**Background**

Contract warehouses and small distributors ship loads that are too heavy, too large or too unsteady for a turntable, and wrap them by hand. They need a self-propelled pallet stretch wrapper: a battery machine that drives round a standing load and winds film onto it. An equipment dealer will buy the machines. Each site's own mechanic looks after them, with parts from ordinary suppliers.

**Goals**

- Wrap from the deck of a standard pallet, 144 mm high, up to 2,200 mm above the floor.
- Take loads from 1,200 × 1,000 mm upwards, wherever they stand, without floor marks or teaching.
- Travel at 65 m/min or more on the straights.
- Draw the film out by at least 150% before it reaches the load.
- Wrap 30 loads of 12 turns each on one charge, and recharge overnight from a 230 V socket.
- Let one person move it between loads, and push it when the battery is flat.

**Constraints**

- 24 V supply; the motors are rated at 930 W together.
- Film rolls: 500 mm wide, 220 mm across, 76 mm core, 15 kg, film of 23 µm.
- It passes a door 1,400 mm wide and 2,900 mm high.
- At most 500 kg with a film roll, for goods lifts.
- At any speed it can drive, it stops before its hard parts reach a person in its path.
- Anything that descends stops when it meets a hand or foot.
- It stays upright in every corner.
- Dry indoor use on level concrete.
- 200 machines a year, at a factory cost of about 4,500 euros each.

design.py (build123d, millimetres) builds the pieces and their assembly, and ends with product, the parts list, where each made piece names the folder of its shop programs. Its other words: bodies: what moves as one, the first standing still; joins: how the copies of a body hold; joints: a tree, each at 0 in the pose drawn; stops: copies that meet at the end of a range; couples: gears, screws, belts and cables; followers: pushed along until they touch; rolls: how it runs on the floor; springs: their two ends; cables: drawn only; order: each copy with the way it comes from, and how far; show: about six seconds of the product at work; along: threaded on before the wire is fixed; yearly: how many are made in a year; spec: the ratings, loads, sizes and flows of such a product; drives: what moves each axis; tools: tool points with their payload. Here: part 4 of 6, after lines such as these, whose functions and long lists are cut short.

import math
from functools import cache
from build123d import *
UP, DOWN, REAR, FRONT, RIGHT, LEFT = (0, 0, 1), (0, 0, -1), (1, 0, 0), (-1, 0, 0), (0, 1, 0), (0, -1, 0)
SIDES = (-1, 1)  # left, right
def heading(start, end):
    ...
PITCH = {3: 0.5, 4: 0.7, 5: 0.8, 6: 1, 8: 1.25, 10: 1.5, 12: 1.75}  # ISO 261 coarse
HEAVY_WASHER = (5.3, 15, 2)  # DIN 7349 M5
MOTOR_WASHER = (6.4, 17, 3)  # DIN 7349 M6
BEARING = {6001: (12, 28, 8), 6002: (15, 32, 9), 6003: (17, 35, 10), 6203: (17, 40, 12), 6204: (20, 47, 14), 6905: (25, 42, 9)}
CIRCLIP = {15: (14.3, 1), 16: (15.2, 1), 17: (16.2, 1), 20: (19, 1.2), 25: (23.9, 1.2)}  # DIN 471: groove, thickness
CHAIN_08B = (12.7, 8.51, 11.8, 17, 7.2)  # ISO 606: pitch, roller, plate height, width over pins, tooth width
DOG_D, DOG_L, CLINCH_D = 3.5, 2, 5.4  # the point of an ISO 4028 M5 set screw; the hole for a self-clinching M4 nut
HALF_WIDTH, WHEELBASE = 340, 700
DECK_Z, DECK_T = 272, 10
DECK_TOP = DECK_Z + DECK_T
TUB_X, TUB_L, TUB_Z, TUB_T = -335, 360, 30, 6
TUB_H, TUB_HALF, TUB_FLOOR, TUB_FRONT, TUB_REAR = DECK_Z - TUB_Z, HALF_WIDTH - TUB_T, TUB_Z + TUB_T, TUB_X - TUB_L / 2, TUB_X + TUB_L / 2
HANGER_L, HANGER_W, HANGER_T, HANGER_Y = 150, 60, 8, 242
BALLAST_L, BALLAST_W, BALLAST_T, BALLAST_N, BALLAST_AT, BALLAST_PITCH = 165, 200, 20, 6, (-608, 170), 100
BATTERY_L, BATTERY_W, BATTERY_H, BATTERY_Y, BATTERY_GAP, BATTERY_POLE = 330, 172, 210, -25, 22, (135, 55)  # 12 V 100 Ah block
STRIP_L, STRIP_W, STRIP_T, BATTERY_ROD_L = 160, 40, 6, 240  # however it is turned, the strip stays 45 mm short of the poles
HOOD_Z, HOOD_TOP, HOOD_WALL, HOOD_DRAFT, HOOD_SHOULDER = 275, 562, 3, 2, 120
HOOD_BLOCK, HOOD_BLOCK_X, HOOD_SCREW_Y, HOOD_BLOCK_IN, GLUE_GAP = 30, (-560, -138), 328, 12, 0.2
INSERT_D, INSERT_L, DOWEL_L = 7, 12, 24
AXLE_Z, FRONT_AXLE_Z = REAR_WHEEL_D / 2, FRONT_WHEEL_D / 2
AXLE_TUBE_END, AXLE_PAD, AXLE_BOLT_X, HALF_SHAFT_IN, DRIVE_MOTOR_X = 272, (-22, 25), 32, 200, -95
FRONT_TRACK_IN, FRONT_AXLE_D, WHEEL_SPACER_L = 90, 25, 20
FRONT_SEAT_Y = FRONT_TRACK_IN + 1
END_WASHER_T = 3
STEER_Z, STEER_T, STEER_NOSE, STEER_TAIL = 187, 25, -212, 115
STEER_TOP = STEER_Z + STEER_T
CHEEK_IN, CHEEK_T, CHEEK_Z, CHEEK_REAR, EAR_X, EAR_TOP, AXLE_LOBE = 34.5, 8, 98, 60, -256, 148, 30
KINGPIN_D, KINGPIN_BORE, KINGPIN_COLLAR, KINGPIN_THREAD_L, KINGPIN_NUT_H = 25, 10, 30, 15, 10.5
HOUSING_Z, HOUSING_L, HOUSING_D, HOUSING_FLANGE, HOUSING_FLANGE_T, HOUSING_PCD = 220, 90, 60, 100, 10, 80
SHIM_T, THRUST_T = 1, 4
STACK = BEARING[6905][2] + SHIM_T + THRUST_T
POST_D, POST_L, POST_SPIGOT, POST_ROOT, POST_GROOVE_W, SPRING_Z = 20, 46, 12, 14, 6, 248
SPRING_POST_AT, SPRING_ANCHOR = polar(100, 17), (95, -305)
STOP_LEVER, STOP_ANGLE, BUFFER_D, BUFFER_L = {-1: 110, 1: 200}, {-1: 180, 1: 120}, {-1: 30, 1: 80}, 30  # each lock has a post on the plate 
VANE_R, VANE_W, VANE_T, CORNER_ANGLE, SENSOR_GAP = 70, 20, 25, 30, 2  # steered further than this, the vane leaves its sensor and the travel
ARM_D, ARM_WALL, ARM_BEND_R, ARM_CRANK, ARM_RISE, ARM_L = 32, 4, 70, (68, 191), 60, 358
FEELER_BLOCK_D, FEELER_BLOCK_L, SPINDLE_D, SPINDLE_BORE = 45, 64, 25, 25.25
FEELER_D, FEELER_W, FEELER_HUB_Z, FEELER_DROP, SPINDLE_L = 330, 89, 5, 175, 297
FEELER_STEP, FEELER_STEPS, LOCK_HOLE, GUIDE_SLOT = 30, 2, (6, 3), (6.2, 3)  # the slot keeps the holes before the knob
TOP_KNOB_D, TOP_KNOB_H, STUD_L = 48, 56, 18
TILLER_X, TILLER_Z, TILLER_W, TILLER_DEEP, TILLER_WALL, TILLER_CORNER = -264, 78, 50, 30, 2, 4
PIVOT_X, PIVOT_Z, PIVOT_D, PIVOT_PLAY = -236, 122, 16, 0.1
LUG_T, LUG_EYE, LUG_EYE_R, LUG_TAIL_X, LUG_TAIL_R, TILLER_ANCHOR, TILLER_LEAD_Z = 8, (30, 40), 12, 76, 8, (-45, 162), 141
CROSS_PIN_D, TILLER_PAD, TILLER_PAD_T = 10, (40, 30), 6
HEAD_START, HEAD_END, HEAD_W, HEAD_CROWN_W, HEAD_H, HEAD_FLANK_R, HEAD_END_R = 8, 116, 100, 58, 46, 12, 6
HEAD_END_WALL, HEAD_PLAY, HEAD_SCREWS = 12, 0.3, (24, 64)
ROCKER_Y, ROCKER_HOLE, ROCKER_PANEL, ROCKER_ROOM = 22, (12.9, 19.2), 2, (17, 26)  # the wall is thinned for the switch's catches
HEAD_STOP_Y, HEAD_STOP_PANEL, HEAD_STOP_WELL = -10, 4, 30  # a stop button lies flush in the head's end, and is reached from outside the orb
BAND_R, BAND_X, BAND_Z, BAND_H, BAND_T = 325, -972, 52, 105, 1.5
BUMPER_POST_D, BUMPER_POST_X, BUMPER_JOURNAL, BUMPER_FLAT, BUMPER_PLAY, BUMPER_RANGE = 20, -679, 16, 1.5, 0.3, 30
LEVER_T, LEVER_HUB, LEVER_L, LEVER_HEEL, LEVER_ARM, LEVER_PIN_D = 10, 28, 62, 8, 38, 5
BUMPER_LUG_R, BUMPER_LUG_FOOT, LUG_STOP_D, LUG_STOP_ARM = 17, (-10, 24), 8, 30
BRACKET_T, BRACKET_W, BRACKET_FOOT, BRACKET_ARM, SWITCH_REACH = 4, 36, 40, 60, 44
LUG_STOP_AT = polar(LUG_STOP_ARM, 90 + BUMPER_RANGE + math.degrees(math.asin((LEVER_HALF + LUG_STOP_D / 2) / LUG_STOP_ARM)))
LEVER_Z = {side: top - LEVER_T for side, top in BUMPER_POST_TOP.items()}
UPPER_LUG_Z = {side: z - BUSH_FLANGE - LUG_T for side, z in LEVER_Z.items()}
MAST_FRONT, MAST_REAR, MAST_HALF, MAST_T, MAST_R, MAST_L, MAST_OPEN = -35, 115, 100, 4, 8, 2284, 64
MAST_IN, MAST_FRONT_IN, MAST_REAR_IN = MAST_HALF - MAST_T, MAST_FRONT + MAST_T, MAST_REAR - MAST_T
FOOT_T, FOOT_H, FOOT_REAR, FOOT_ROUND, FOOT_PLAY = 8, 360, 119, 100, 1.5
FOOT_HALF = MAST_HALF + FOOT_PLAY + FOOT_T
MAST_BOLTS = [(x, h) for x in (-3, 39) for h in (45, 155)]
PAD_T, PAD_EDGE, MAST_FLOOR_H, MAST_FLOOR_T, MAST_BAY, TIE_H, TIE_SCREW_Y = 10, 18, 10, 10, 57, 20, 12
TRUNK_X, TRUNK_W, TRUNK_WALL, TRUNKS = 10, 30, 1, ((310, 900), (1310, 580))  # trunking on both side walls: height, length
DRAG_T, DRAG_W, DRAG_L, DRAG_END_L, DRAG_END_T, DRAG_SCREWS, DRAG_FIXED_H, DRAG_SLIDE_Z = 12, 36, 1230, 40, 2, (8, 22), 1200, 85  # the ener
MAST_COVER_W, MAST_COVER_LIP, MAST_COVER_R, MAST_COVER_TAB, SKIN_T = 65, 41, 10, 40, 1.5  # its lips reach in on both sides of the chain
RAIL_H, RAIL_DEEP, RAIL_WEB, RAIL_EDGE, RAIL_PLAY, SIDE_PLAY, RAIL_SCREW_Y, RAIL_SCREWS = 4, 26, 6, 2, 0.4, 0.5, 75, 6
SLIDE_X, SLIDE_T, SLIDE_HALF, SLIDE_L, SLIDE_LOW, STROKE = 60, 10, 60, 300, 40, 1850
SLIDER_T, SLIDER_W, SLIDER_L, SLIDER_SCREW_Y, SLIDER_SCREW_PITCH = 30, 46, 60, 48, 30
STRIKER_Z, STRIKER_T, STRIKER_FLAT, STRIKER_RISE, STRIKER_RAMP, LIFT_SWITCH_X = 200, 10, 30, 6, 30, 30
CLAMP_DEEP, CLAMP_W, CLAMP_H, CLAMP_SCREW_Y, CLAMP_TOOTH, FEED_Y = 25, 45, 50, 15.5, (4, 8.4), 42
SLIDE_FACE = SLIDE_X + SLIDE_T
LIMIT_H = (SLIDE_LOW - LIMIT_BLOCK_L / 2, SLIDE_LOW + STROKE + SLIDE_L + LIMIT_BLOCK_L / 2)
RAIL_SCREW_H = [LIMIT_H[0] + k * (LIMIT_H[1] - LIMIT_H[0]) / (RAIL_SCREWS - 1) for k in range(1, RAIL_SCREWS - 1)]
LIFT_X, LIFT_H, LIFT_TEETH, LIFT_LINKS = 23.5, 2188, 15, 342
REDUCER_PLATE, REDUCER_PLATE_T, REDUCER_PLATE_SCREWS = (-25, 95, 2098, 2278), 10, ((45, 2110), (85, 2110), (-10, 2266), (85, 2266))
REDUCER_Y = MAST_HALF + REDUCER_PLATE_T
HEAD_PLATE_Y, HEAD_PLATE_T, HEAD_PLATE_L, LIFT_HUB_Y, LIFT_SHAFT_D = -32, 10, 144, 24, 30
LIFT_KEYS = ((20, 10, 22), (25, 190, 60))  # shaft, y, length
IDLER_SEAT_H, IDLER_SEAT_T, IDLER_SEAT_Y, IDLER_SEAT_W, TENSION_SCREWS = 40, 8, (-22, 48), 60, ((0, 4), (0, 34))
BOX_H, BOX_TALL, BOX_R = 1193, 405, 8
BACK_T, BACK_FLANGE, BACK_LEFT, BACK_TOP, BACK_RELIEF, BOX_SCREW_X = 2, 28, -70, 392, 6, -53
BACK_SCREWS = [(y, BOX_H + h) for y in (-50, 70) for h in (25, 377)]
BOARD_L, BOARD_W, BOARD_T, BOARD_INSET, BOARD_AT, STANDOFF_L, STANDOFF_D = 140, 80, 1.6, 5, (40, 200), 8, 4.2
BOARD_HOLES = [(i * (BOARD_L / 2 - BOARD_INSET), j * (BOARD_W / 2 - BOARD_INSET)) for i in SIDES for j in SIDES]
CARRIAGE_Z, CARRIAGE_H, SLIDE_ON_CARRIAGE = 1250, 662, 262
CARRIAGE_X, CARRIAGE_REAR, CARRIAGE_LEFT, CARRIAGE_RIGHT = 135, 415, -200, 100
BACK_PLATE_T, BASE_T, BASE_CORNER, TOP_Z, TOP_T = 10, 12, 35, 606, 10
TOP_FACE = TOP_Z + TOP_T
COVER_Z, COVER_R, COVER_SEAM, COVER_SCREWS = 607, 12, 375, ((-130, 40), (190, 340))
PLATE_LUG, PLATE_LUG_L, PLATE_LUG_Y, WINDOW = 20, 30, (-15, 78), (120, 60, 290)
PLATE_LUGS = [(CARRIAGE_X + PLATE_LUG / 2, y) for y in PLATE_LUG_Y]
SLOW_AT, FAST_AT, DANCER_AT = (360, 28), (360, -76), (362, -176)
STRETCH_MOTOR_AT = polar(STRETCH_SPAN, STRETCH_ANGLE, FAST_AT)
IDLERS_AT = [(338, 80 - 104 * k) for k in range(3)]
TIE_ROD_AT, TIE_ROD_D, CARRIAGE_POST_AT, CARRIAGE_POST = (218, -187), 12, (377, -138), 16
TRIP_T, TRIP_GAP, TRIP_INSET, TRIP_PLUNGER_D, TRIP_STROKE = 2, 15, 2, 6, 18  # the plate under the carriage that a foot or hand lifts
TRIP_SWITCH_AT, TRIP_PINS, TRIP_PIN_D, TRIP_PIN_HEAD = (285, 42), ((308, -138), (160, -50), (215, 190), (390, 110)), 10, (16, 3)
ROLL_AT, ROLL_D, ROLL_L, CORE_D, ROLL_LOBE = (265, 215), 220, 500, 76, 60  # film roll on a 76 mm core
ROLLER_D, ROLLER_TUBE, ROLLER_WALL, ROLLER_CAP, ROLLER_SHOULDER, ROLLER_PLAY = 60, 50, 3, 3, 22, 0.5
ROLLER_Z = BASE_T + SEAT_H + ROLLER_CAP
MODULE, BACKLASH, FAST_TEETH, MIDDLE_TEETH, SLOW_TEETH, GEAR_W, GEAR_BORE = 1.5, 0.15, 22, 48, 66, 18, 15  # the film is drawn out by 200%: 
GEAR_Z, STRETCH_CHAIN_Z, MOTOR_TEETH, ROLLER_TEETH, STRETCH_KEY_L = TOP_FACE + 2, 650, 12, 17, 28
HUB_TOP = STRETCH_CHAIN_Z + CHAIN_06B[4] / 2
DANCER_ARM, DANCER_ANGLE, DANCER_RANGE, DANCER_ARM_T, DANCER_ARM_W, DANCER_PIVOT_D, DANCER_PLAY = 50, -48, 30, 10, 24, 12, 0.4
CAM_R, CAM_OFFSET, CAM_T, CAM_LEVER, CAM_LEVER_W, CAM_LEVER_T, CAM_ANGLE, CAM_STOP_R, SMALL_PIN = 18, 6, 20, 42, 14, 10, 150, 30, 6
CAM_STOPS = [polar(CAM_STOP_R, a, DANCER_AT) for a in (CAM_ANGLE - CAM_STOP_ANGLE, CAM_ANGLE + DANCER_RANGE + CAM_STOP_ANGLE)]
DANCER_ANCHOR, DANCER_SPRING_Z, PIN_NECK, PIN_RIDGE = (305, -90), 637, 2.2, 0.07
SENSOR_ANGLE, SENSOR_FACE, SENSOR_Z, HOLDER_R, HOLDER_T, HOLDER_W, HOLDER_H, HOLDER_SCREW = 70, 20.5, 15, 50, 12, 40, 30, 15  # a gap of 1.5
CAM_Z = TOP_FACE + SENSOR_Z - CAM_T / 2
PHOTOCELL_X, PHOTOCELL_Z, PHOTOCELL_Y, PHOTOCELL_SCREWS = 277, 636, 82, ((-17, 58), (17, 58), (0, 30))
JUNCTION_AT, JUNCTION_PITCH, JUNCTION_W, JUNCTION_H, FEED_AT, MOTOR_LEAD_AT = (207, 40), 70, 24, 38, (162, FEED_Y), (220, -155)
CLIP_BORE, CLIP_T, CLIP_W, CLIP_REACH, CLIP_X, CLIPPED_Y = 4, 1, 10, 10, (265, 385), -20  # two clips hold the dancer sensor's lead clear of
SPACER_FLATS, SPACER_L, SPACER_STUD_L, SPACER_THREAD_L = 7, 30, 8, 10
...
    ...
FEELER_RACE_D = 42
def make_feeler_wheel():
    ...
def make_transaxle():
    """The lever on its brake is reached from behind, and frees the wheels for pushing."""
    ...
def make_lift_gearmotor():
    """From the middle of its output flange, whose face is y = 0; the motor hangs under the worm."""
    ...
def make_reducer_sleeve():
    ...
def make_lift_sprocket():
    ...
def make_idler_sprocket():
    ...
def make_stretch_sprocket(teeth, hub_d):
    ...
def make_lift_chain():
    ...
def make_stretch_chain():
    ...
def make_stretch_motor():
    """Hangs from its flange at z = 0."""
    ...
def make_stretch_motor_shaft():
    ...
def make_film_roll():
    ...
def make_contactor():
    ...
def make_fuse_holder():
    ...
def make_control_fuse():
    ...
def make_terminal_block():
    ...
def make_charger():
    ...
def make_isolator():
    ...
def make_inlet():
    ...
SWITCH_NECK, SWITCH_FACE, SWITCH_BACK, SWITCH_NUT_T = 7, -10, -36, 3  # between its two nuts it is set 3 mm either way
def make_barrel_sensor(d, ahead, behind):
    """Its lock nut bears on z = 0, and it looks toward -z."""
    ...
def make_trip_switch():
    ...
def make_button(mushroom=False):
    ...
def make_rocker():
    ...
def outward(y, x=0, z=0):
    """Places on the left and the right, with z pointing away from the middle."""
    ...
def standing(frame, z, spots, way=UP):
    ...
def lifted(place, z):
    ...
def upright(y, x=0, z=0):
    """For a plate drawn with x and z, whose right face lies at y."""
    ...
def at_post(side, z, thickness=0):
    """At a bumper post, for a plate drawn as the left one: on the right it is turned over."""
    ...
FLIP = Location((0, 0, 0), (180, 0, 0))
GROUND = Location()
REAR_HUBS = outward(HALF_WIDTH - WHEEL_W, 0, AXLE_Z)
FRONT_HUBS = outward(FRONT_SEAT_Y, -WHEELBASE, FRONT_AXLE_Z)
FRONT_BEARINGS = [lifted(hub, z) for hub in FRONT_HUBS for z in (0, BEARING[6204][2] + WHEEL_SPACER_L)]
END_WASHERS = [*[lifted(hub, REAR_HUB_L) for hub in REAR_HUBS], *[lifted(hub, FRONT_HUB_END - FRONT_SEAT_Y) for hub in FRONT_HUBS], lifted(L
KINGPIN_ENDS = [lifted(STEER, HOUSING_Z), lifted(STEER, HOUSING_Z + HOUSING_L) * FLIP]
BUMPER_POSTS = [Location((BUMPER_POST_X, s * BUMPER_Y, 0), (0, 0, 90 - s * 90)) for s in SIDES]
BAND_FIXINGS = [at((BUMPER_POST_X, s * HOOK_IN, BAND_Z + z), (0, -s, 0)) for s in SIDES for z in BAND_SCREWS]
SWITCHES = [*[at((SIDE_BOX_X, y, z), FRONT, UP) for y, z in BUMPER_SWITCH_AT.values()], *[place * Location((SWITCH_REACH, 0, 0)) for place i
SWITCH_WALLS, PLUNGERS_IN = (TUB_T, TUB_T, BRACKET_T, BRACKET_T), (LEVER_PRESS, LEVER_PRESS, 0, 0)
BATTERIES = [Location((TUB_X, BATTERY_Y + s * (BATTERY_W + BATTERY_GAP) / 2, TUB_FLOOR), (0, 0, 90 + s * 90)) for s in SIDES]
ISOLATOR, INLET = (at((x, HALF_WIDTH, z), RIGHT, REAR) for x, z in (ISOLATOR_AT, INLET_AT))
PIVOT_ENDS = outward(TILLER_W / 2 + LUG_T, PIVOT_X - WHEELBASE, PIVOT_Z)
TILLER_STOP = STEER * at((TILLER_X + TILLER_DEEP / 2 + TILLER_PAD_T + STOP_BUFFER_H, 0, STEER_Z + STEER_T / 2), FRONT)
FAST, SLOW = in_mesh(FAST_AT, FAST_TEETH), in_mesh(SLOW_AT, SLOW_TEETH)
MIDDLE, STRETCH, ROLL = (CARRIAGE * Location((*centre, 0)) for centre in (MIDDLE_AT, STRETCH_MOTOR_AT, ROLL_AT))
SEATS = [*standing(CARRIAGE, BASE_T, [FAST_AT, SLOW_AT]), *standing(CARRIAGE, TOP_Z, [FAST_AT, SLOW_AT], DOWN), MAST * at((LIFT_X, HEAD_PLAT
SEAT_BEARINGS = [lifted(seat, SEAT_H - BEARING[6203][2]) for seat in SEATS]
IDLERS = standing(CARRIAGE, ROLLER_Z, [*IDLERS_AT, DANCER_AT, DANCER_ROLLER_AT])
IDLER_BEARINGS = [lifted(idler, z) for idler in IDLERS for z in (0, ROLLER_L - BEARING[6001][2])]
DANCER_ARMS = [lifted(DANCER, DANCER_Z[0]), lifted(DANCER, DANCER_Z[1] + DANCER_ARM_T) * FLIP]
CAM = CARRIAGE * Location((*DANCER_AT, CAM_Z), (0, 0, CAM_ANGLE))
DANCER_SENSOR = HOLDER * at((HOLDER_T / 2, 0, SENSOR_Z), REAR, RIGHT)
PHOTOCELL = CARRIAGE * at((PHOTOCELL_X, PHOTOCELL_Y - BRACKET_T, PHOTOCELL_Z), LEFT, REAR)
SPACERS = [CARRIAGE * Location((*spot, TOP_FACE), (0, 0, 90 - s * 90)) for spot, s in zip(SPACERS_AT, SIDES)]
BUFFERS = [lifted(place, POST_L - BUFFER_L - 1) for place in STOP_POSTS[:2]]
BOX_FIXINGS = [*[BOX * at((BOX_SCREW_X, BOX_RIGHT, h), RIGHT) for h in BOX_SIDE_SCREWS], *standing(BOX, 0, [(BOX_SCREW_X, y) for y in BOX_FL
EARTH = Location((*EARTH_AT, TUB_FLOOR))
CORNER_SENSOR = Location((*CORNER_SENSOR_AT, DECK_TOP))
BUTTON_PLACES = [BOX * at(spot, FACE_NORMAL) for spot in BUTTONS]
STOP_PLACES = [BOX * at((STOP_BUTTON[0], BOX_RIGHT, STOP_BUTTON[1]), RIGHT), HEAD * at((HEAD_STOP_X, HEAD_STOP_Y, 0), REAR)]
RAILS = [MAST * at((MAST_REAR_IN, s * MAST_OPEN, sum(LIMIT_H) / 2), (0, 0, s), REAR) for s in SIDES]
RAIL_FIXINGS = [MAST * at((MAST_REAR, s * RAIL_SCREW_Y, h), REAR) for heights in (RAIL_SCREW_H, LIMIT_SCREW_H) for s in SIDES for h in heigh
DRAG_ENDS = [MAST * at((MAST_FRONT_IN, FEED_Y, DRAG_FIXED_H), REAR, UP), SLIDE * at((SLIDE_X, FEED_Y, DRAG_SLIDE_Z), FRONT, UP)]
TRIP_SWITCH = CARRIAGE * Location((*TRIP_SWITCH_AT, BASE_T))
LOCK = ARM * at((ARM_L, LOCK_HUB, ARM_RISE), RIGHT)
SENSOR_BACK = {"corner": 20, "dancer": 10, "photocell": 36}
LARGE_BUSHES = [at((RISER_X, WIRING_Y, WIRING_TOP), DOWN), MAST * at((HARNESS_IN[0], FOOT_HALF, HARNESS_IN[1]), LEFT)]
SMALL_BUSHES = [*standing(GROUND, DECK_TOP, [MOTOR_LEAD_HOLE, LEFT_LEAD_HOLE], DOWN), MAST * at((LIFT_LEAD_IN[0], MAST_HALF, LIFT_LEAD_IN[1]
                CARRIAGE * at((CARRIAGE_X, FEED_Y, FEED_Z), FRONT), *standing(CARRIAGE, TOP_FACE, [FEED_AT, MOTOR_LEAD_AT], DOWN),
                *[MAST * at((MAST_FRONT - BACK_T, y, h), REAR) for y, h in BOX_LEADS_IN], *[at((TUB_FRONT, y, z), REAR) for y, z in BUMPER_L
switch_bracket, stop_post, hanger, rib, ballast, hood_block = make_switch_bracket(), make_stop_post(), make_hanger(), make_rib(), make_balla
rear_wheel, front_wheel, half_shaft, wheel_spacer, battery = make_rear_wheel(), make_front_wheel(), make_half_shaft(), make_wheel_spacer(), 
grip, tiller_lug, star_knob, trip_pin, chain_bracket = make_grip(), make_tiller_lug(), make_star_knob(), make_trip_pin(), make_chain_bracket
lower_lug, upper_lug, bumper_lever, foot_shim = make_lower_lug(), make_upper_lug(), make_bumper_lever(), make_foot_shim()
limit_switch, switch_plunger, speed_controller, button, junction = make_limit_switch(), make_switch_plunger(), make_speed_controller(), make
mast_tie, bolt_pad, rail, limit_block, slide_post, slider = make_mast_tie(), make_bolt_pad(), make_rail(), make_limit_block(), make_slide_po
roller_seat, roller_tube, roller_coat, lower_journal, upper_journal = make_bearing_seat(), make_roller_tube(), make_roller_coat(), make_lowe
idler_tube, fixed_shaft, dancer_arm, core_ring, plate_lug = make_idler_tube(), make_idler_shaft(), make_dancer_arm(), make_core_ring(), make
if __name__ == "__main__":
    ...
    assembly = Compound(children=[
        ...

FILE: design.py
        *[place * make_bolt(10, 130) for place in standing(GROUND, DECK_TOP + BALLAST_N * BALLAST_T, BALLAST_BOLTS)],  # Ballast bolt
        Location((0, 0, HOOD_Z)) * make_hood(),  # Hood-1
        *[Location((x, y, DECK_TOP), (0, 0, 0 if y > 0 else 180)) * hood_block for x, y in (*HOOD_SCREWS, *HOOD_PINS)],  # Hood block
        *[place * make_pin(SMALL_PIN, DOWEL_L) for place in standing(GROUND, DECK_Z, HOOD_PINS)],  # Hood pin
        *[place * make_insert(6, INSERT_D, INSERT_L) for place in standing(GROUND, DECK_TOP, HOOD_SCREWS, DOWN)],  # Hood insert
        *[place * make_bolt(6, 20) for place in standing(GROUND, DECK_Z, HOOD_SCREWS, DOWN)],  # Hood screw

        Location((0, 0, AXLE_Z)) * make_transaxle(),  # Transaxle-1
        *[Location((k * AXLE_BOLT_X, s * HANGER_Y, AXLE_Z + AXLE_PAD[0])) * FLIP * make_bolt(8, 55) for s in SIDES for k in SIDES],  # Axle bolt
        *[hub * half_shaft for hub in REAR_HUBS],  # Half shaft
        *[hub * rear_wheel for hub in REAR_HUBS],  # Rear wheel
        *[place * make_ring(9, 28, END_WASHER_T) for place in END_WASHERS],  # End washer
        *[lifted(place, END_WASHER_T) * make_button_screw(8, 20) for place in END_WASHERS],  # End screw

        lifted(STEER, HOUSING_Z) * make_steering_housing(),  # Steering housing-1
        *[place * make_cap_screw(8, 20) for place in standing(GROUND, DECK_TOP + HOUSING_FLANGE_T, HOUSING_SCREWS)],  # Housing screw
        *[end * make_outer_ring(6905) for end in KINGPIN_ENDS],  # Kingpin outer ring
        *[end * make_inner_ring(6905) for end in KINGPIN_ENDS],  # Kingpin inner ring
        *[place * make_ring(25.1, 35, SHIM_T) for place in (*[lifted(end, BEARING[6905][2]) for end in KINGPIN_ENDS], lifted(KINGPIN_ENDS[1], -SHIM_T))],  # Shim
        *[lifted(end, STACK - THRUST_T) * make_ring(25.05, 41.5, 1) for end in KINGPIN_ENDS],  # Thrust washer
        *[lifted(end, STACK - THRUST_T + 1) * make_ring(25.3, 41.9, THRUST_T - 1) for end in KINGPIN_ENDS],  # Thrust race
        lifted(STEER, HOUSING_Z + HOUSING_L + SHIM_T) * make_ring(KINGPIN_D, 38, KINGPIN_NUT_H),  # Kingpin nut-1
        BUFFERS[0] * make_ring(POST_D + GLUE_GAP, BUFFER_D[-1], BUFFER_L),  # Buffer-1
        BUFFERS[1] * make_ring(POST_D + GLUE_GAP, BUFFER_D[1], BUFFER_L),  # Swing buffer-1
        CORNER_SENSOR * make_barrel_sensor(12, DECK_TOP - STEER_TOP - VANE_T - SENSOR_GAP, SENSOR_BACK["corner"]),  # Corner sensor-1
        STEERING_FIT[0] * make_steering_spring(),  # Steering spring-1
        lifted(STEER, STEER_Z) * make_steering_plate(),  # Steering plate-1
        lifted(STEER, STEER_TOP) * make_kingpin(),  # Kingpin-1
        STEER * Location((*SPRING_POST_AT, STEER_TOP)) * make_spring_post(),  # Spring post-1
        STEER * Location((0, 0, STEER_TOP), (0, 0, 180 - CORNER_ANGLE)) * make_corner_vane(),  # Corner vane-1
        STEER * upright(-CHEEK_IN) * make_left_cheek(),  # Left cheek-1
        STEER * upright(CHEEK_IN + CHEEK_T) * make_right_cheek(),  # Right cheek-1
        STEER * at((0, 0, FRONT_AXLE_Z), RIGHT) * make_front_axle(),  # Front axle-1
        *[lifted(hub, FRONT_TRACK_IN - FRONT_SEAT_Y) * front_wheel for hub in FRONT_HUBS],  # Front wheel
        *[place * make_outer_ring(6204) for place in FRONT_BEARINGS],  # Wheel outer ring
        *[place * make_inner_ring(6204) for place in FRONT_BEARINGS],  # Wheel inner ring
        *[lifted(hub, BEARING[6204][2]) * wheel_spacer for hub in FRONT_HUBS],  # Wheel spacer

        ARM * make_feeler_arm(),  # Feeler arm-1
        ARM * at((ARM_L, 0, ARM_RISE), REAR, DOWN) * make_feeler_block(),  # Feeler block-1
        LOCK * make_lock_knob(),  # Lock knob-1
        ARM * at((ARM_L, GUIDE_SLOT[1] - SPINDLE_D / 2 - 12.3, ARM_RISE), LEFT) * make_set_screw(6, 12),  # Guide screw-1
        FEELER * make_feeler_spindle(),  # Feeler spindle-1
        lifted(FEELER, SPINDLE_L) * make_top_knob(),  # Top knob-1
        FEELER * make_feeler_wheel(),  # Feeler wheel-1
        lifted(FEELER, FEELER_HUB_Z) * make_ring(SPINDLE_D, FEELER_RACE_D, FEELER_W - FEELER_HUB_Z),  # Feeler race-1
        *[lifted(FEELER, z) * make_circlip(25) for z in (FEELER_HUB_Z - CIRCLIP[25][1], FEELER_W)],  # Feeler clip

        TILLER * make_tiller(),  # Tiller-1
        *[TILLER * Plane(GRIP_ROOT, x_dir=GRIP_CHORD, z_dir=GRIP_CHORD.cross(Vector(0, s, 0))).location * grip for s in SIDES],  # Grip
        *[STEER * upright(s * (TILLER_W + LUG_T) / 2 + LUG_T / 2, PIVOT_X, PIVOT_Z) * tiller_lug for s in SIDES],  # Tiller lug
        TILLER * at((TILLER_DEEP / 2, 0, STEER_Z + STEER_T / 2 - TILLER_Z), REAR, RIGHT) * make_tiller_pad(),  # Tiller pad-1
        TILLER * at((TILLER_DEEP / 2, 0, TILLER_LEAD_Z - TILLER_Z), FRONT) * make_cable_bush(TILLER_BUSH, TILLER_WALL),  # Tiller cable bush-1
        *[end * FLIP * make_plain_bush(PIVOT_D, LUG_T) for end in PIVOT_ENDS],  # Tiller bush
        STEER * at((PIVOT_X, 0, PIVOT_Z), RIGHT) * make_tiller_pin(),  # Tiller pin-1
        *[place * make_circlip(16) for place in outward(CHEEK_IN + CHEEK_T + 0.2, PIVOT_X - WHEELBASE, PIVOT_Z)],  # Tiller clip
        lifted(at(TILLER_HOOKS[1], RIGHT), -32.5) * make_pin(CROSS_PIN_D, 65),  # Lug pin-1
        lifted(at(TILLER_HOOKS[0], RIGHT), -40) * make_pin(CROSS_PIN_D, 80),  # Cheek pin-1
        TILLER_FIT[0] * make_tiller_spring(),  # Tiller spring-1
        TILLER_STOP * make_tiller_stop(),  # Tiller stop-1
        TILLER_STOP * make_stop_cushion(),  # Stop cushion-1
        STEER * at((STEER_NOSE, 0, STEER_Z + STEER_T / 2), FRONT) * make_nut(8),  # Stop nut-1
        HEAD * make_head_top(),  # Head top-1
        HEAD * make_head_bottom(),  # Head bottom-1
        *[HEAD * Location((x, 0, TILLER_DEEP / 2)) * FLIP * make_insert(4, 5, 6) for x in HEAD_SCREWS],  # Head insert
        *[HEAD * Location((x, 0, 3 - HEAD_H / 2)) * FLIP * make_cap_screw(4, 40) for x in HEAD_SCREWS],  # Head screw
        HEAD * at((HEAD_END, ROCKER_Y, 0), REAR, UP) * make_rocker(),  # Tiller switch-1

        Location((BAND_X, 0, BAND_Z)) * make_bumper_band(),  # Bumper band-1
        *[place * make_ring(*HEAVY_WASHER) for place in BAND_FIXINGS],  # Band washer
        *[lifted(place, HEAVY_WASHER[2]) * make_button_screw(5, 14) for place in BAND_FIXINGS],  # Band screw
        lifted(BUMPER_POSTS[0], TUB_Z) * make_left_post(),  # Left post-1
        lifted(BUMPER_POSTS[1], TUB_Z) * make_right_post(),  # Right post-1
        *[at_post(s, TUB_Z, LUG_T) * lower_lug for s in SIDES],  # Lower lug
        *[at_post(s, UPPER_LUG_Z[s], LUG_T) * upper_lug for s in SIDES],  # Upper lug
        *[lifted(place, TUB_Z + LUG_T) * FLIP * make_plain_bush(BUMPER_POST_D, LUG_T) for place in BUMPER_POSTS],  # Bumper bush
        *[lifted(place, UPPER_LUG_Z[s] + LUG_T) * FLIP * make_plain_bush(BUMPER_JOURNAL, LUG_T) for s, place in zip(SIDES, BUMPER_POSTS)],  # Lever bush
        *[at_post(s, UPPER_LUG_Z[s], 18) * Location(LUG_STOP_AT) * make_pin(LUG_STOP_D, 18) for s in SIDES],  # Lever stop
        *[at_post(s, LEVER_Z[s], LEVER_T) * bumper_lever for s in SIDES],  # Bumper lever
        *[at_post(s, LEVER_Z[s] + LEVER_T / 2) * at((-LEVER_HUB / 2, 0, 0), REAR) * make_pin(LEVER_PIN_D, LEVER_HUB) for s in SIDES],  # Lever pin
        *[place * limit_switch for place in SWITCHES],  # Limit switch
        *[lifted(place, -pressed) * switch_plunger for place, pressed in zip(SWITCHES, PLUNGERS_IN)],  # Switch plunger
        *[lifted(place, -behind * (wall + SWITCH_NUT_T)) * make_nut(12, 14, SWITCH_NUT_T) for behind in (0, 1) for place, wall in zip(SWITCHES, SWITCH_WALLS)],  # Switch nut

        *[place * battery for place in BATTERIES],  # Battery
        Location((TUB_X, BATTERY_Y, TUB_Z + BATTERY_ROD_L)) * make_threaded_rod(12, BATTERY_ROD_L),  # Battery rod-1
        Location((TUB_X, BATTERY_Y, TUB_FLOOR + BATTERY_H)) * make_battery_strip(),  # Battery strip-1
        *[place * star_knob for place in (Location((TUB_X, BATTERY_Y, TUB_FLOOR + BATTERY_H + STRIP_T)), lifted(ROLL, BRAKE_Z + 2 * DISC_T + BRAKE_SPRING_L))],  # Star knob
        Location((0, WIRING_Y, DECK_TOP)) * make_wiring_plate(),  # Wiring plate-1
        *[place * make_button_screw(6, 16) for place in standing(GROUND, WIRING_TOP, WIRING_SCREWS)],  # Wiring screw
        Location((FUSE_X, WIRING_Y, WIRING_TOP)) * make_fuse_holder(),  # Fuse-1
        Location((*CONTROL_FUSE_AT, WIRING_TOP), (0, 0, 90)) * make_control_fuse(),  # Control fuse-1
        Location((CONTACTOR_X, WIRING_Y, WIRING_TOP)) * make_contactor(),  # Contactor-1
        Location((TERMINALS_X, WIRING_Y, WIRING_TOP)) * make_terminal_block(),  # Terminal block-1
        *[Location((x, WIRING_Y, WIRING_TOP)) * speed_controller for x in DRIVES_X],  # Speed controller
        *[place * make_button_screw(4, 8) for place in standing(GROUND, WIRING_TOP + UNIT_FOOT, UNIT_SCREWS)],  # Unit screw
        Location((*CHARGER_AT, TUB_FLOOR)) * make_charger(),  # Charger-1
        *[place * make_button_screw(4, 8) for place in standing(GROUND, TUB_FLOOR + UNIT_FOOT, CHARGER_SCREWS)],  # Charger screw
        ISOLATOR * make_isolator(),  # Isolator-1
        INLET * make_inlet(),  # Charging inlet-1
        *[at((x, HALF_WIDTH + UNIT_FOOT, z), RIGHT) * make_button_screw(4, 8) for x, z in ISOLATOR_SCREWS],  # Isolator screw
        *[at((x, HALF_WIDTH + UNIT_FOOT, z), RIGHT) * make_button_screw(3, 8) for x, z in INLET_SCREWS],  # Inlet screw
        EARTH * make_earth_lug(),  # Earth lug-1
        lifted(EARTH, 1) * make_button_screw(5, 8),  # Earth screw-1
        *[place * make_cable_bush(LARGE_BUSH, 6) for place in LARGE_BUSHES],  # Large cable bush
        *[place * make_cable_bush(SMALL_BUSH, 8) for place in SMALL_BUSHES],  # Small cable bush

        MAST * make_mast(),  # Mast-1
        lifted(MAST, MAST_L) * make_mast_cap(),  # Mast cap-1
        lifted(MAST, MAST_FLOOR_H) * make_mast_floor(),  # Mast floor-1
        *[MAST * at((MAST_REAR_IN, 0, h), REAR, RIGHT) * mast_tie for h in COVER_SCREW_H],  # Mast tie
        *[MAST * upright(y) * bolt_pad for y in (PAD_T - MAST_IN, MAST_IN)],  # Bolt pad
        *[MAST * upright(y) * foot_shim for y in (-MAST_HALF, MAST_HALF + FOOT_PLAY)],  # Foot shim
        MAST * upright(HEAD_PLATE_Y, LIFT_X, LIFT_H) * make_head_plate(),  # Head plate-1
        *[MAST * at((x, s * FOOT_HALF, h), (0, s, 0)) * make_bolt(10, 25) for s in SIDES for x, h in MAST_BOLTS],  # Mast bolt
        *[place * rail for place in RAILS],  # Rail
        *[place * make_ring(*HEAVY_WASHER) for place in RAIL_FIXINGS],  # Rail washer
        *[lifted(place, HEAVY_WASHER[2]) * make_button_screw(5, 14) for place in RAIL_FIXINGS[:2 * len(RAIL_SCREW_H)]],  # Rail screw
        *[MAST * Location((MAST_REAR_IN + RAIL_IN[1], s * RAIL_SCREW_Y, h)) * limit_block for s in SIDES for h in LIMIT_H],  # Limit block
        *[lifted(place, HEAVY_WASHER[2]) * make_button_screw(5, 30) for place in RAIL_FIXINGS[2 * len(RAIL_SCREW_H):]],  # Limit screw
        *[MAST * Location((TRUNK_X, s * (MAST_IN - TRUNK_W / 2), TRUNKS[0][0])) * make_trunking(TRUNKS[0][1]) for s in SIDES],  # Lower trunking
        *[MAST * Location((TRUNK_X, s * (MAST_IN - TRUNK_W / 2), TRUNKS[1][0])) * make_trunking(TRUNKS[1][1]) for s in SIDES],  # Upper trunking
        *[place * chain_bracket for place in DRAG_ENDS],  # Chain bracket
        *[place * Location((x, 0, DRAG_END_T)) * make_button_screw(4, 6) for place in DRAG_ENDS for x in DRAG_SCREWS],  # Bracket screw
        MAST * Location((MAST_REAR, 0, 0)) * make_mast_cover(),  # Mast cover-1
        *[MAST * at((MAST_REAR + SKIN_T, s * TIE_SCREW_Y, h), REAR) * make_button_screw(4, 6) for s in SIDES for h in COVER_SCREW_H],  # Mast cover screw
        MAST * Location((LIFT_X, REDUCER_Y, LIFT_H)) * make_lift_gearmotor(),  # Lift gearmotor-1
        lifted(LIFT, REDUCER_Y) * make_reducer_sleeve(),  # Reducer sleeve-1
        MAST * upright(REDUCER_Y) * make_reducer_plate(),  # Reducer plate-1
        *[MAST * at((x, MAST_HALF, h), LEFT) * make_sunk_screw(8, 20) for x, h in REDUCER_SCREWS],  # Reducer screw
        *[MAST * at((x, REDUCER_Y, h), RIGHT) * make_cap_screw(6, 16) for x, h in REDUCER_PLATE_SCREWS],  # Reducer plate screw
        LIFT * make_lift_shaft(),  # Lift shaft-1
        LIFT * key_place(*LIFT_KEYS[0][:2]).location * make_key(LIFT_KEYS[0][0], LIFT_KEYS[0][2]),  # Sprocket key-1
        LIFT * key_place(*LIFT_KEYS[1][:2]).location * make_key(LIFT_KEYS[1][0], LIFT_KEYS[1][2]),  # Reducer key-1
        LIFT * make_lift_sprocket(),  # Lift sprocket-1
        lifted(LIFT, -CHAIN_08B[4] / 2 - CIRCLIP[20][1]) * make_circlip(20),  # Lift clip-1

        SEATS[-1] * make_head_seat(),  # Head seat-1
        *[MAST * at((x, HEAD_SEAT_Y, h), RIGHT) * make_cap_screw(5, 25) for x, h in HEAD_SEAT_SCREWS],  # Head seat screw
        MAST * at((LIFT_X, 0, LIFT_H), RIGHT, DOWN) * make_lift_chain(),  # Lift chain-1
        MAST * Location((LIFT_X, 0, IDLER_SEAT_H)) * make_idler_seat(),  # Idler seat-1
        IDLER * FLIP * make_idler_pin(),  # Idler pin-1
        lifted(IDLER, IDLER_SEAT_Y[0]) * FLIP * make_lock_nut(12),  # Idler nut-1
        lifted(IDLER, -BEARING[6002][2] / 2) * make_inner_ring(6002),  # Sprocket inner ring-1
        lifted(IDLER, -BEARING[6002][2] / 2) * make_outer_ring(6002),  # Sprocket outer ring-1
        IDLER * make_idler_sprocket(),  # Idler sprocket-1
        lifted(IDLER, BEARING[6002][2] / 2) * make_circlip(15),  # Idler clip-1
        *[MAST * at((LIFT_X + x, y, MAST_FLOOR_H), DOWN) * make_bolt(8, 40) for x, y in TENSION_SCREWS],  # Tension screw
        *[MAST * Location((LIFT_X + x, y, MAST_FLOOR_H + MAST_FLOOR_T)) * make_nut(8) for x, y in TENSION_SCREWS],  # Tension nut

        BOX * make_box_back(),  # Box back-1
        *[MAST * at((MAST_FRONT - BACK_T, y, h), FRONT) * make_button_screw(4, 6) for y, h in BACK_SCREWS],  # Back screw
        *[BOX * BOARD * Location((x, y, -STANDOFF_L)) * make_ring(3, STANDOFF_D, STANDOFF_L) for x, y in BOARD_HOLES],  # Standoff
        BOX * BOARD * make_control_board(),  # Control board-1
        *[BOX * BOARD * Location((x, y, BOARD_T)) * make_button_screw(3, 8) for x, y in BOARD_HOLES],  # Board screw
        BOX * make_box_wrap(),  # Box wrap-1
        lifted(BOX, BOX_TALL - SKIN_T) * make_box_roof(),  # Box roof-1
        BOX * make_box_floor(),  # Box floor-1
        *[lifted(place, -SKIN_T - BACK_T) * FLIP * make_clinch_nut() for place in BOX_FIXINGS],  # Box nut
        *[place * make_button_screw(4, 6) for place in BOX_FIXINGS],  # Box screw
        *[place * button for place in BUTTON_PLACES],  # Button
        STOP_PLACES[0] * make_button(mushroom=True),  # Emergency stop-1
        STOP_PLACES[1] * button,  # Stop button-1
        *[lifted(place, -panel) * FLIP * make_ring(22, 29, 5) for place, panel in zip(BUTTON_PLACES + STOP_PLACES, [*7 * [SKIN_T], HEAD_STOP_PANEL])],  # Button nut

        SLIDE * at((SLIDE_X, 0, 0), REAR, RIGHT) * make_slide_plate(),  # Slide plate-1
        *[SLIDE * Location((SLIDE_FACE, y, z)) * slide_post for y, z in SLIDE_POSTS],  # Slide post
        SLIDE * upright(SWITCH_REACH - MAST_IN + STRIKER_T / 2, SLIDE_X, STRIKER_Z) * make_striker(),  # Striker-1
        *[SLIDE * at((SLIDE_FACE, s * SLIDER_SCREW_Y, z), REAR, (0, 0, -s)) * slider for s in SIDES for z in SLIDER_Z],  # Slider
        *[SLIDE * at((SLIDE_FACE + SLIDER_T - SLIDER_BORE[1], y, z), REAR) * make_ring(6.4, 12, SLIDER_WASHER_T) for y, z in SLIDER_SCREWS],  # Slider washer
        *[SLIDE * at((SLIDE_FACE + SLIDER_T - SLIDER_BORE[1] + SLIDER_WASHER_T, y, z), REAR) * make_cap_screw(6, 30) for y, z in SLIDER_SCREWS],  # Slider screw
        SLIDE * at((SLIDE_X, 0, SLIDE_L / 2), REAR, DOWN) * make_chain_clamp(),  # Chain clamp-1
        *[SLIDE * at((SLIDE_FACE, s * CLAMP_SCREW_Y, SLIDE_L / 2), REAR) * make_cap_screw(6, 30) for s in SIDES],  # Clamp screw

        CARRIAGE * at((CARRIAGE_X - BACK_PLATE_T, 0, 0), REAR, RIGHT) * make_back_plate(),  # Back plate-1
        *[SLIDE * at((CARRIAGE_X, y, z), REAR) * make_bolt(10, 25) for y, z in SLIDE_POSTS],  # Carriage screw
        CARRIAGE * make_base_plate(),  # Base plate-1
        lifted(CARRIAGE, -TRIP_GAP - TRIP_T) * make_trip_plate(),  # Trip plate-1
        *[place * trip_pin for place in standing(CARRIAGE, -TRIP_GAP, TRIP_PINS)],  # Trip pin
        *[place * make_button_screw(5, 10) for place in standing(CARRIAGE, -TRIP_GAP - TRIP_T, TRIP_PINS, DOWN)],  # Trip screw
        TRIP_SWITCH * make_trip_switch(),  # Trip switch-1
        lifted(TRIP_SWITCH, -BASE_T - TRIP_GAP) * make_pin(TRIP_PLUNGER_D, TRIP_GAP + 5),  # Trip plunger-1
        CARRIAGE * Location((*CARRIAGE_POST_AT, BASE_T)) * make_carriage_post(),  # Carriage post-1
        CARRIAGE * Location((*TIE_ROD_AT, BASE_T)) * make_tie_rod(),  # Tie rod-1
        lifted(CARRIAGE, TOP_Z) * make_top_plate(),  # Top plate-1
        *[place * plate_lug for place in standing(CARRIAGE, TOP_Z - PLATE_LUG, PLATE_LUGS)],  # Plate lug
        *[place * make_sunk_screw(6, 20) for place in standing(CARRIAGE, 0, [*IDLERS_AT, TIE_ROD_AT], DOWN)],  # Lower screw
        *[place * make_sunk_screw(6, 20) for place in standing(CARRIAGE, TOP_FACE, UPPER_SCREWS)],  # Upper screw
        *[place * roller_seat for place in SEATS[:-1]],  # Bearing seat
        *[place * make_sunk_screw(5, 20) for place in (*standing(CARRIAGE, 0, SEAT_SCREWS, DOWN), *standing(CARRIAGE, TOP_FACE, SEAT_SCREWS))],  # Seat screw
        *[place * make_outer_ring(6203) for place in SEAT_BEARINGS],  # Seat outer ring
        *[place * make_inner_ring(6203) for place in SEAT_BEARINGS],  # Seat inner ring
        *[lifted(roller, ROLLER_Z + ROLLER_CAP) * roller_tube for roller in (FAST, SLOW)],  # Roller tube
        *[lifted(roller, ROLLER_Z) * roller_coat for roller in (FAST, SLOW)],  # Roller coat
        *[lifted(roller, ROLLER_Z) * FLIP * lower_journal for roller in (FAST, SLOW)],  # Lower journal
        *[lifted(roller, ROLLER_TOP) * upper_journal for roller in (FAST, SLOW)],  # Upper journal
        *[lifted(roller, ROLLER_TOP) * key_place(GEAR_BORE, STRETCH_KEY_Z).location * make_key(GEAR_BORE, STRETCH_KEY_L) for roller in (FAST, SLOW)],  # Roller key
        lifted(FAST, GEAR_Z) * make_fast_gear(),  # Fast gear-1
        lifted(SLOW, GEAR_Z) * make_slow_gear(),  # Slow gear-1
        lifted(MIDDLE, GEAR_Z) * make_middle_gear(),  # Middle gear-1
        lifted(MIDDLE, TOP_FACE) * make_gear_stub(),  # Gear stub-1
        *[lifted(MIDDLE, GEAR_Z + k * MIDDLE_W / 2) * make_outer_ring(6003) for k in range(2)],  # Gear outer ring
        *[lifted(MIDDLE, GEAR_Z + k * MIDDLE_W / 2) * make_inner_ring(6003) for k in range(2)],  # Gear inner ring
        lifted(MIDDLE, GEAR_Z + MIDDLE_W) * make_circlip(17),  # Stub clip-1
        lifted(STRETCH, TOP_Z) * make_stretch_motor(),  # Stretch motor-1
        lifted(STRETCH, TOP_Z) * make_stretch_motor_shaft(),  # Stretch motor shaft-1
        *[place * make_ring(*MOTOR_WASHER) for place in standing(CARRIAGE, TOP_FACE, STRETCH_SCREWS)],  # Motor washer
        *[place * make_cap_screw(6, 25) for place in standing(CARRIAGE, TOP_FACE + MOTOR_WASHER[2], STRETCH_SCREWS)],  # Motor screw
        lifted(STRETCH, STRETCH_CHAIN_Z) * make_stretch_sprocket(MOTOR_TEETH, 26),  # Motor sprocket-1
        lifted(FAST, STRETCH_CHAIN_Z) * make_stretch_sprocket(ROLLER_TEETH, 40),  # Roller sprocket-1
        *[lifted(shaft, HUB_TOP) * make_circlip(15) for shaft in (FAST, SLOW, STRETCH)],  # Hub clip
        STRETCH * Location((0, 0, STRETCH_CHAIN_Z), (0, 0, heading(STRETCH_MOTOR_AT, FAST_AT))) * make_stretch_chain(),  # Stretch chain-1
        *[place * idler_tube for place in IDLERS],  # Idler tube
        *[place * make_outer_ring(6001) for place in IDLER_BEARINGS],  # Idler outer ring
        *[place * make_inner_ring(6001) for place in IDLER_BEARINGS],  # Idler inner ring
        *[place * fixed_shaft for place in IDLERS[:3]],  # Idler shaft
        IDLERS[3] * make_dancer_pivot(),  # Dancer pivot-1
        IDLERS[4] * make_dancer_shaft(),  # Dancer shaft-1
        *[place * dancer_arm for place in DANCER_ARMS],  # Dancer arm
        *[place * at((DANCER_ARM, 0, 0), DOWN) * make_sunk_screw(6, 20) for place in DANCER_ARMS],  # Dancer screw
        *[place * at((-DANCER_PIVOT_D / 2 - 6, 0, z / 2), FRONT) * make_dog_screw(5, 6 + DOG_L) for place, z in zip((*DANCER_ARMS, CAM), (DANCER_ARM_T, DANCER_ARM_T, CAM_T))],  # Dancer set screw
        *[place * make_plain_bush(DANCER_PIVOT_D, TOP_T) for place in (*standing(CARRIAGE, BASE_T, [DANCER_AT], DOWN), *standing(CARRIAGE, TOP_Z, [DANCER_AT]))],  # Dancer bush
        CAM * make_dancer_cam(),  # Dancer cam-1
        CAM * Location((CAM_LEVER, 0, 0)) * make_grooved_pin(25, DANCER_SPRING_Z - CAM_Z),  # Cam pin-1
        CARRIAGE * Location((*DANCER_ANCHOR, TOP_Z)) * make_grooved_pin(35, DANCER_SPRING_Z - TOP_Z),  # Anchor pin-1
        *[place * make_pin(SMALL_PIN, DOWEL_L) for place in standing(CARRIAGE, TOP_Z, CAM_STOPS)],  # Stop pin
        DANCER_FIT[0] * make_dancer_spring(),  # Dancer spring-1
        CARRIAGE * HOLDER * make_sensor_holder(),  # Sensor holder-1
        *[place * make_cap_screw(4, 40) for place in standing(CARRIAGE, TOP_FACE + HOLDER_H, HOLDER_SCREWS)],  # Holder screw
        CARRIAGE * DANCER_SENSOR * make_barrel_sensor(18, HOLDER_R + HOLDER_T / 2 - SENSOR_FACE, SENSOR_BACK["dancer"]),  # Dancer sensor-1
        *[place * make_clip_spacer() for place in SPACERS],  # Clip spacer
        *[lifted(place, SPACER_L) * make_cable_clip() for place in SPACERS],  # Cable clip
        *[lifted(place, SPACER_L + 2 * CLIP_T) * make_button_screw(4, 8) for place in SPACERS],  # Clip screw
        *[place * junction for place in (CARRIAGE * Location((*JUNCTION_AT, TOP_FACE)), Location((*SIGNALS_AT, DECK_TOP)))],  # Junction
        *[place * make_button_screw(4, 10) for place in (*standing(CARRIAGE, TOP_FACE + UNIT_FOOT, JUNCTION_SCREWS), *standing(GROUND, DECK_TOP + UNIT_FOOT, SIGNAL_SCREWS))],  # Junction screw
        lifted(CARRIAGE, COVER_Z) * make_cover_skirt(),  # Cover skirt-1
        CARRIAGE * upright(CARRIAGE_RIGHT) * make_cover_side(),  # Cover side-1
        lifted(CARRIAGE, LID_Z) * make_cover_lid(),  # Cover lid-1
        *[CARRIAGE * at(spot, way) * make_button_screw(4, 8) for spot, way in SKIRT_SCREWS],  # Skirt screw
        CARRIAGE * Location((PHOTOCELL_X, 0, LID_Z)) * make_photocell_bracket(),  # Photocell bracket-1
        *[place * make_button_screw(4, 6) for place in standing(CARRIAGE, CARRIAGE_H, LID_SCREWS)],  # Lid screw
        PHOTOCELL * make_barrel_sensor(18, CARRIAGE_RIGHT - PHOTOCELL_Y + 2, SENSOR_BACK["photocell"]),  # Photocell-1

        lifted(ROLL, BASE_T) * make_roll_shaft(),  # Roll shaft-1
        lifted(ROLL, BASE_T) * make_ring(ROLL_SHAFT_D, 35, 7),  # Roll thrust race-1
        lifted(ROLL, BASE_T + 7) * make_ring(ROLL_SHAFT_D + 0.3, 35, ROLL_THRUST_T - 7),  # Roll thrust washer-1
        *[place * core_ring for place in (lifted(ROLL, ROLL_Z), lifted(ROLL, ROLL_Z + ROLL_L) * FLIP)],  # Core ring
        lifted(ROLL, ROLL_Z) * make_film_roll(),  # Film roll-1
        lifted(ROLL, BRAKE_Z) * make_friction_disc(),  # Friction disc-1
        lifted(ROLL, BRAKE_Z + DISC_T) * make_brake_disc(),  # Brake disc-1
        lifted(ROLL, BRAKE_Z + 2 * DISC_T) * make_brake_spring(),  # Brake spring-1
    ])


# ---- The product
GREY, YELLOW, TAN, BRIGHT, BLACK, CASE = "#3a3d43 paint", "#9c9a08 paint", "#8b7d6b paint", "zinc steel", "black plastic", "#9a9a9c paint"
S235, S355, DC01, C45, STAINLESS = "mild steel S235", "structural steel S355", "steel DC01", "steel C45", "stainless steel 304"


def made(material, finish, *names, **words):
    return {name: {"folder": name.lower().replace(" ", "_"), "material": material, "finish": finish, **words} for name in names}


def standard(size, *names, **words):
    return {name: {"bought": size, **words} for name in names}


def unit(description, finish, material, threads=(), **grams):
    """A bought unit: the mass of each of its parts, and the threads of the first."""
    parts = {name.replace("_", " "): {"bought": description, "finish": finish, "material": material, "grams": mass} for name, mass in grams.items()}
    if threads:
        next(iter(parts.values()))["threads"] = list(threads)
    return parts


def thread(male, d, start, end, pitch=None):
    return {"male": male, "d": d, "pitch": pitch or PITCH[d], "from": start, "to": end}


def one(*names):
    return [f"{name}-1" for name in names]


def nos(name, *numbers):
    return [f"{name}-{k}" for k in numbers]


def every(name, count):
    return nos(name, *range(1, count + 1))


def rings(name, *numbers):
    return nos(f"{name} inner ring", *numbers) + nos(f"{name} outer ring", *numbers)


def joined(how, host, *guests):
    return [[guest, host, how] for guest in guests]


def paired(how, guests, hosts):
    return [[guest, host, how] for guest, host in zip(guests, hosts)]


def joint(kind, name, carrier, place, axis=UP, moves=None, **words):
    return {"name": name, "type": kind, "on": carrier, "moves": moves or name, "at": where(place, 0, 0, 0), "axis": pointing(place, axis), **words}


def stops(name, low, high, first, second):
    return [{"joint": name, "at": value, "between": pair} for value, pair in ((low, first), (high, second))]


def hooked(copy, place, length, first, second):
    return {"copy": copy, "from": [first, where(place, 0, 0, 0)], "to": [second, where(place, 0, 0, length)]}


def put(copies, way=None, travel=60):
    step = {"put": [copies] if isinstance(copies, str) else copies}
    return {**step, "from": way, "travel": travel} if way else step


def steer(copies, *moves):
    """A step whose way has corners; the moves lead from its place outward."""
    return {**put(copies), "path": moves}


def group(name, *steps):
    return {"group": name, "steps": list(steps)}


PIECES = {
    **made(S235, GREY, "Tub", "Left side", "Right side", "Deck", "Rib", "Hanger", "Mast foot", "Left box", "Right box", "Left lid", "Right lid", "Switch bracket", "Motor guard", "Ballast",
           "Steering plate", "Front axle", "Feeler arm", "Feeler block", "Tiller", "Grip", "Tiller lug", "Tiller pad", "Mast", "Mast cap", "Mast floor", "Mast tie", "Bolt pad", "Head plate",
           "Slide plate", "Slide post", "Striker", "Corner vane", "Lower lug", "Upper lug", "Reducer plate"),
    **made(S355, GREY, "Kingpin", "Spring post", "Anchor post", "Stop post"),
    **made(S235, TAN, "Left cheek", "Right cheek"),
    **made(S235, YELLOW, "Back plate", "Base plate", "Carriage post", "Plate lug", "Top plate"),
    **made(S235, BRIGHT, "Battery strip", "Idler seat", "Limit block", "Photocell bracket", "Dancer arm", "Dancer cam", "Brake disc", "Steering housing", "Wheel spacer", "Head seat", "Trip pin"),
    **made(S235, "steel", "Roller tube", "Lower journal", "Upper journal"),
    **made(S235, "#1f8a2b paint", "Bearing seat"),
    **made(DC01, GREY, "Mast cover", "Box wrap", "Box roof", "Box floor"),
    **made(DC01, BRIGHT, "Box back", "Foot shim"),
    **made(DC01, YELLOW, "Cover skirt", "Cover side", "Cover lid", "Trip plate"),
    **made(C45, BRIGHT, "Tiller pin", "Tie rod", "Idler pin", "Idler shaft", "Dancer shaft", "Dancer pivot", "Chain clamp"),
    **made(C45, BRIGHT, "Feeler spindle", threads=[thread(True, 12, (0, 0, SPINDLE_L + STUD_L), (0, 0, SPINDLE_L + 4))]),
    **made(S355, YELLOW, "Roll shaft", threads=[thread(True, 12, (0, 0, ROLL_SHAFT_L + ROLL_STUD_L), (0, 0, ROLL_SHAFT_L + 4))]),
    **made(C45, "blackened steel", "Lift shaft", "Gear stub"),
    **made("case-hardening steel 16MnCr5", "blackened steel", "Fast gear", "Middle gear", "Slow gear"),
    **made("stainless spring steel 301", "stainless steel", "Bumper band"),
    **made(STAINLESS, "stainless steel", "Left post", "Right post", "Bumper lever"),
    **made("aluminium 6063-T6", "aluminium", "Rail", "Idler tube"),
    **made("aluminium 5052-H32", "aluminium", "Wiring plate"),
    **made("aluminium 6061-T6", "aluminium", "Sensor holder"),
    **made("aluminium 6061-T6", GREY, "Top knob", threads=[thread(False, 12, (0, 0, 0), (0, 0, STUD_L + 4))]),
    **made("ABS", "#6f9492 plastic", "Hood", "Hood block"),
    **made("PA12", "#3a3d43 plastic", "Head top", "Head bottom"),
    **made("rubber NBR", "#8a8648 plastic", "Roller coat"),
    **made("acetal (POM)", "white plastic", "Slider"),
    **made("PA6", "white plastic", "Core ring"),
    **made("cork", "cork", "Friction disc"),
    **made("spring steel", "blackened steel", "Steering spring", "Tiller spring", "Dancer spring", "Brake spring"),
    **made("FR4", "green plastic", "Control board"),

    # The end, guide, set, band, trip, axle, reducer, motor, slider and clamp screws turn or shake, and go in with threadlocker.
    **standard("ISO7380 M3x8", "Inlet screw", "Board screw"),
    **standard("ISO7380 M4x6", "Lid screw", "Bracket screw", "Mast cover screw", "Back screw", "Box screw"),
    **standard("ISO7380 M4x8", "Unit screw", "Charger screw", "Isolator screw", "Skirt screw", "Clip screw"),
    **standard("ISO7380 M4x10", "Junction screw"),
    **standard("ISO7380 M5x8", "Earth screw"),
    **standard("ISO7380 M5x10", "Trip screw"),
    **standard("ISO7380 M5x14", "Rail screw", "Band screw"),
    **standard("ISO7380 M5x30", "Limit screw"),
    **standard("ISO7380 M6x10", "Guard screw"),
    **standard("ISO7380 M6x16", "Wiring screw"),
    **standard("ISO7380 M8x20", "End screw"),
    **standard("ISO4762 M4x40", "Head screw", "Holder screw"),
    **standard("ISO4762 M5x25", "Head seat screw"),
    **standard("ISO4762 M6x16", "Reducer plate screw"),
    **standard("ISO4762 M6x25", "Motor screw"),
    **standard("ISO4762 M6x30", "Slider screw", "Clamp screw"),
    **standard("ISO4762 M8x20", "Housing screw"),
    **standard("ISO10642 M5x20", "Seat screw"),
    **standard("ISO10642 M6x20", "Lower screw", "Upper screw", "Dancer screw"),
    **standard("ISO10642 M8x20", "Reducer screw"),
    **standard("ISO4017 M6x20", "Hood screw"),
    **standard("ISO4017 M8x40", "Tension screw"),
    **standard("ISO4017 M8x55", "Axle bolt"),
    **standard("ISO4017 M10x25", "Mast bolt", "Carriage screw"),
    **standard("ISO4017 M10x130", "Ballast bolt"),
    **standard("ISO4026 M6x12", "Guide screw"),
    **standard("ISO7089 M6", "Slider washer"),
    **standard("ISO4032 M8", "Tension nut"),
    **standard("ISO4032 M8", "Stop nut", finish="brass"),
    **standard("ISO7040 M12", "Idler nut"),
    **standard("CLINCH M4", "Box nut"),
    **standard(f"ROD M12x{BATTERY_ROD_L}", "Battery rod", finish="steel", material=S235),
    **standard(f"ISO2338 {LEVER_PIN_D}x{LEVER_HUB}", "Lever pin"),
    **standard(f"ISO2338 {SMALL_PIN}x{DOWEL_L}", "Stop pin", "Hood pin"),
    **standard(f"ISO2338 {LUG_STOP_D}x18", "Lever stop"),
    **standard("ISO2338 10x65", "Lug pin"),
    **standard("ISO2338 10x80", "Cheek pin"),
    **standard("INSERT M4x6", "Head insert"),
    **standard(f"INSERT M6x{INSERT_L}", "Hood insert"),
    **standard(f"STANDOFF M3x{STANDOFF_L}", "Standoff"),
    **{name: size for kind, number in (("Kingpin", 6905), ("Wheel", 6204), ("Sprocket", 6002), ("Seat", 6203), ("Gear", 6003), ("Idler", 6001))
       for name, size in standard(f"BEARING {number}" if number != 6905 else "ball bearing 6905-2RS, 25 x 42 x 9", f"{kind} inner ring", f"{kind} outer ring", finish="steel").items()},
    **{name: size for d, names in ((15, ("Idler clip", "Hub clip")), (16, ("Tiller clip",)), (17, ("Stub clip",)), (20, ("Lift clip",)), (25, ("Feeler clip",)))
       for name, size in standard(f"circlip DIN 471 {d} x {CIRCLIP[d][1]}", *names, finish="blackened steel", material="spring steel", flexible=True).items()},
    **unit("parallel key DIN 6885 A 5 x 5 x 28", "steel", C45, Roller_key=5),
    **unit("parallel key DIN 6885 A 6 x 6 x 22", "steel", C45, Sprocket_key=6),
    **unit("parallel key DIN 6885 A 8 x 7 x 60", "steel", C45, Reducer_key=25),
    **unit("grooved pin with a neck DIN 1469 C 6 x 25", "steel", C45, Cam_pin=5),
    **unit("grooved pin with a neck DIN 1469 C 6 x 35", "steel", C45, Anchor_pin=8),
    **unit("set screw ISO 4028 M5 x 8, dog point", "blackened steel", "alloy steel 42CrMo4", [thread(True, 5, (0, 0, 0), (0, 0, -6))], Dancer_set_screw=0.8),
    **unit("ring terminal M5 with teeth, on bare metal", "steel", "copper", Earth_lug=1.5),
    **standard("heavy washer DIN 7349 M5", "Rail washer", "Band washer", finish=BRIGHT, material=S235, grams=2.4),
    **unit("heavy washer DIN 7349 M6", BRIGHT, S235, Motor_washer=4.6),
    **unit("washer ISO 7094 M8", BRIGHT, S235, End_washer=13),
    **unit("shim ring DIN 988 25 x 35 x 1", "steel", "spring steel", Shim=4),
    **unit("needle thrust bearing AXK 2542 with two AS 2542 washers", "steel", "bearing steel 100Cr6", Thrust_washer=7, Thrust_race=15),
    **unit("thrust ball bearing 51104, 20 x 35 x 10", "steel", "bearing steel 100Cr6", Roll_thrust_race=26, Roll_thrust_washer=12),
    **unit("self-locking bearing nut GUK M25 x 1.5", BRIGHT, C45, [thread(False, KINGPIN_D, (0, 0, 0), (0, 0, KINGPIN_NUT_H), 1.5)], Kingpin_nut=45),
    **unit("flanged plain bush 16 x 18 x 8", "#55585c plastic", "acetal (POM)", Tiller_bush=1),
    **unit("flanged plain bush 16 x 18 x 8, low friction", "#55585c plastic", "acetal (POM)", Lever_bush=1),
    **unit("flanged plain bush 20 x 22 x 8, low friction", "#55585c plastic", "acetal (POM)", Bumper_bush=1),
    **unit("flanged plain bush 12 x 14 x 10", "#55585c plastic", "acetal (POM)", Dancer_bush=1),
    **unit(f"ribbed push-in cable bush for a {LARGE_BUSH} mm hole", BLACK, "LDPE", Large_cable_bush=3),
    **unit(f"ribbed push-in cable bush for a {SMALL_BUSH} mm hole", BLACK, "LDPE", Small_cable_bush=2),
    **unit(f"ribbed push-in cable bush for a {TILLER_BUSH} mm hole", BLACK, "LDPE", Tiller_cable_bush=0.3),
    **unit(f"P-clip for a {CLIP_BORE} mm cable, {CLIP_W} wide", BLACK, "PA6", Cable_clip=0.4),
    **unit(f"hexagon spacer M4 x {SPACER_L}, male and female", BRIGHT, S235,
           [thread(True, 4, (0, 0, 0), (0, 0, -SPACER_STUD_L)), thread(False, 4, (0, 0, SPACER_L), (0, 0, SPACER_L - SPACER_THREAD_L))], Clip_spacer=10),
    **unit(f"self-adhesive cable trunking {TRUNK_W} x {TRUNK_W} x {TRUNKS[0][1]}, with its lid", "grey plastic", "PVC", Lower_trunking=145),
    **unit(f"self-adhesive cable trunking {TRUNK_W} x {TRUNK_W} x {TRUNKS[1][1]}, with its lid", "grey plastic", "PVC", Upper_trunking=95),
    **unit(f"end bracket with a strain relief comb, for an energy chain {DRAG_T} x {DRAG_W}", BLACK, "PA6-GF30", Chain_bracket=7),
    **unit("star knob DIN 6336 60 x M12", BLACK, "PA6-GF30", [thread(False, 12, (0, 0, 0), (0, 0, 26))], Star_knob=70),
    **unit("star knob 40 with an M8 x 16 stud and a dog point", BLACK, "PA6-GF30", [thread(True, 8, (0, 0, 0), (0, 0, -LOCK_STUD))], Lock_knob=30),
    **unit("rubber sleeve 20 x 30 x 30", "black rubber", "rubber NR", Buffer=14),
    **unit(f"polyurethane buffer sleeve {POST_D} x {BUFFER_D[1]} x {BUFFER_L}, 90 Shore A", "black rubber", "polyurethane rubber", Swing_buffer=170),
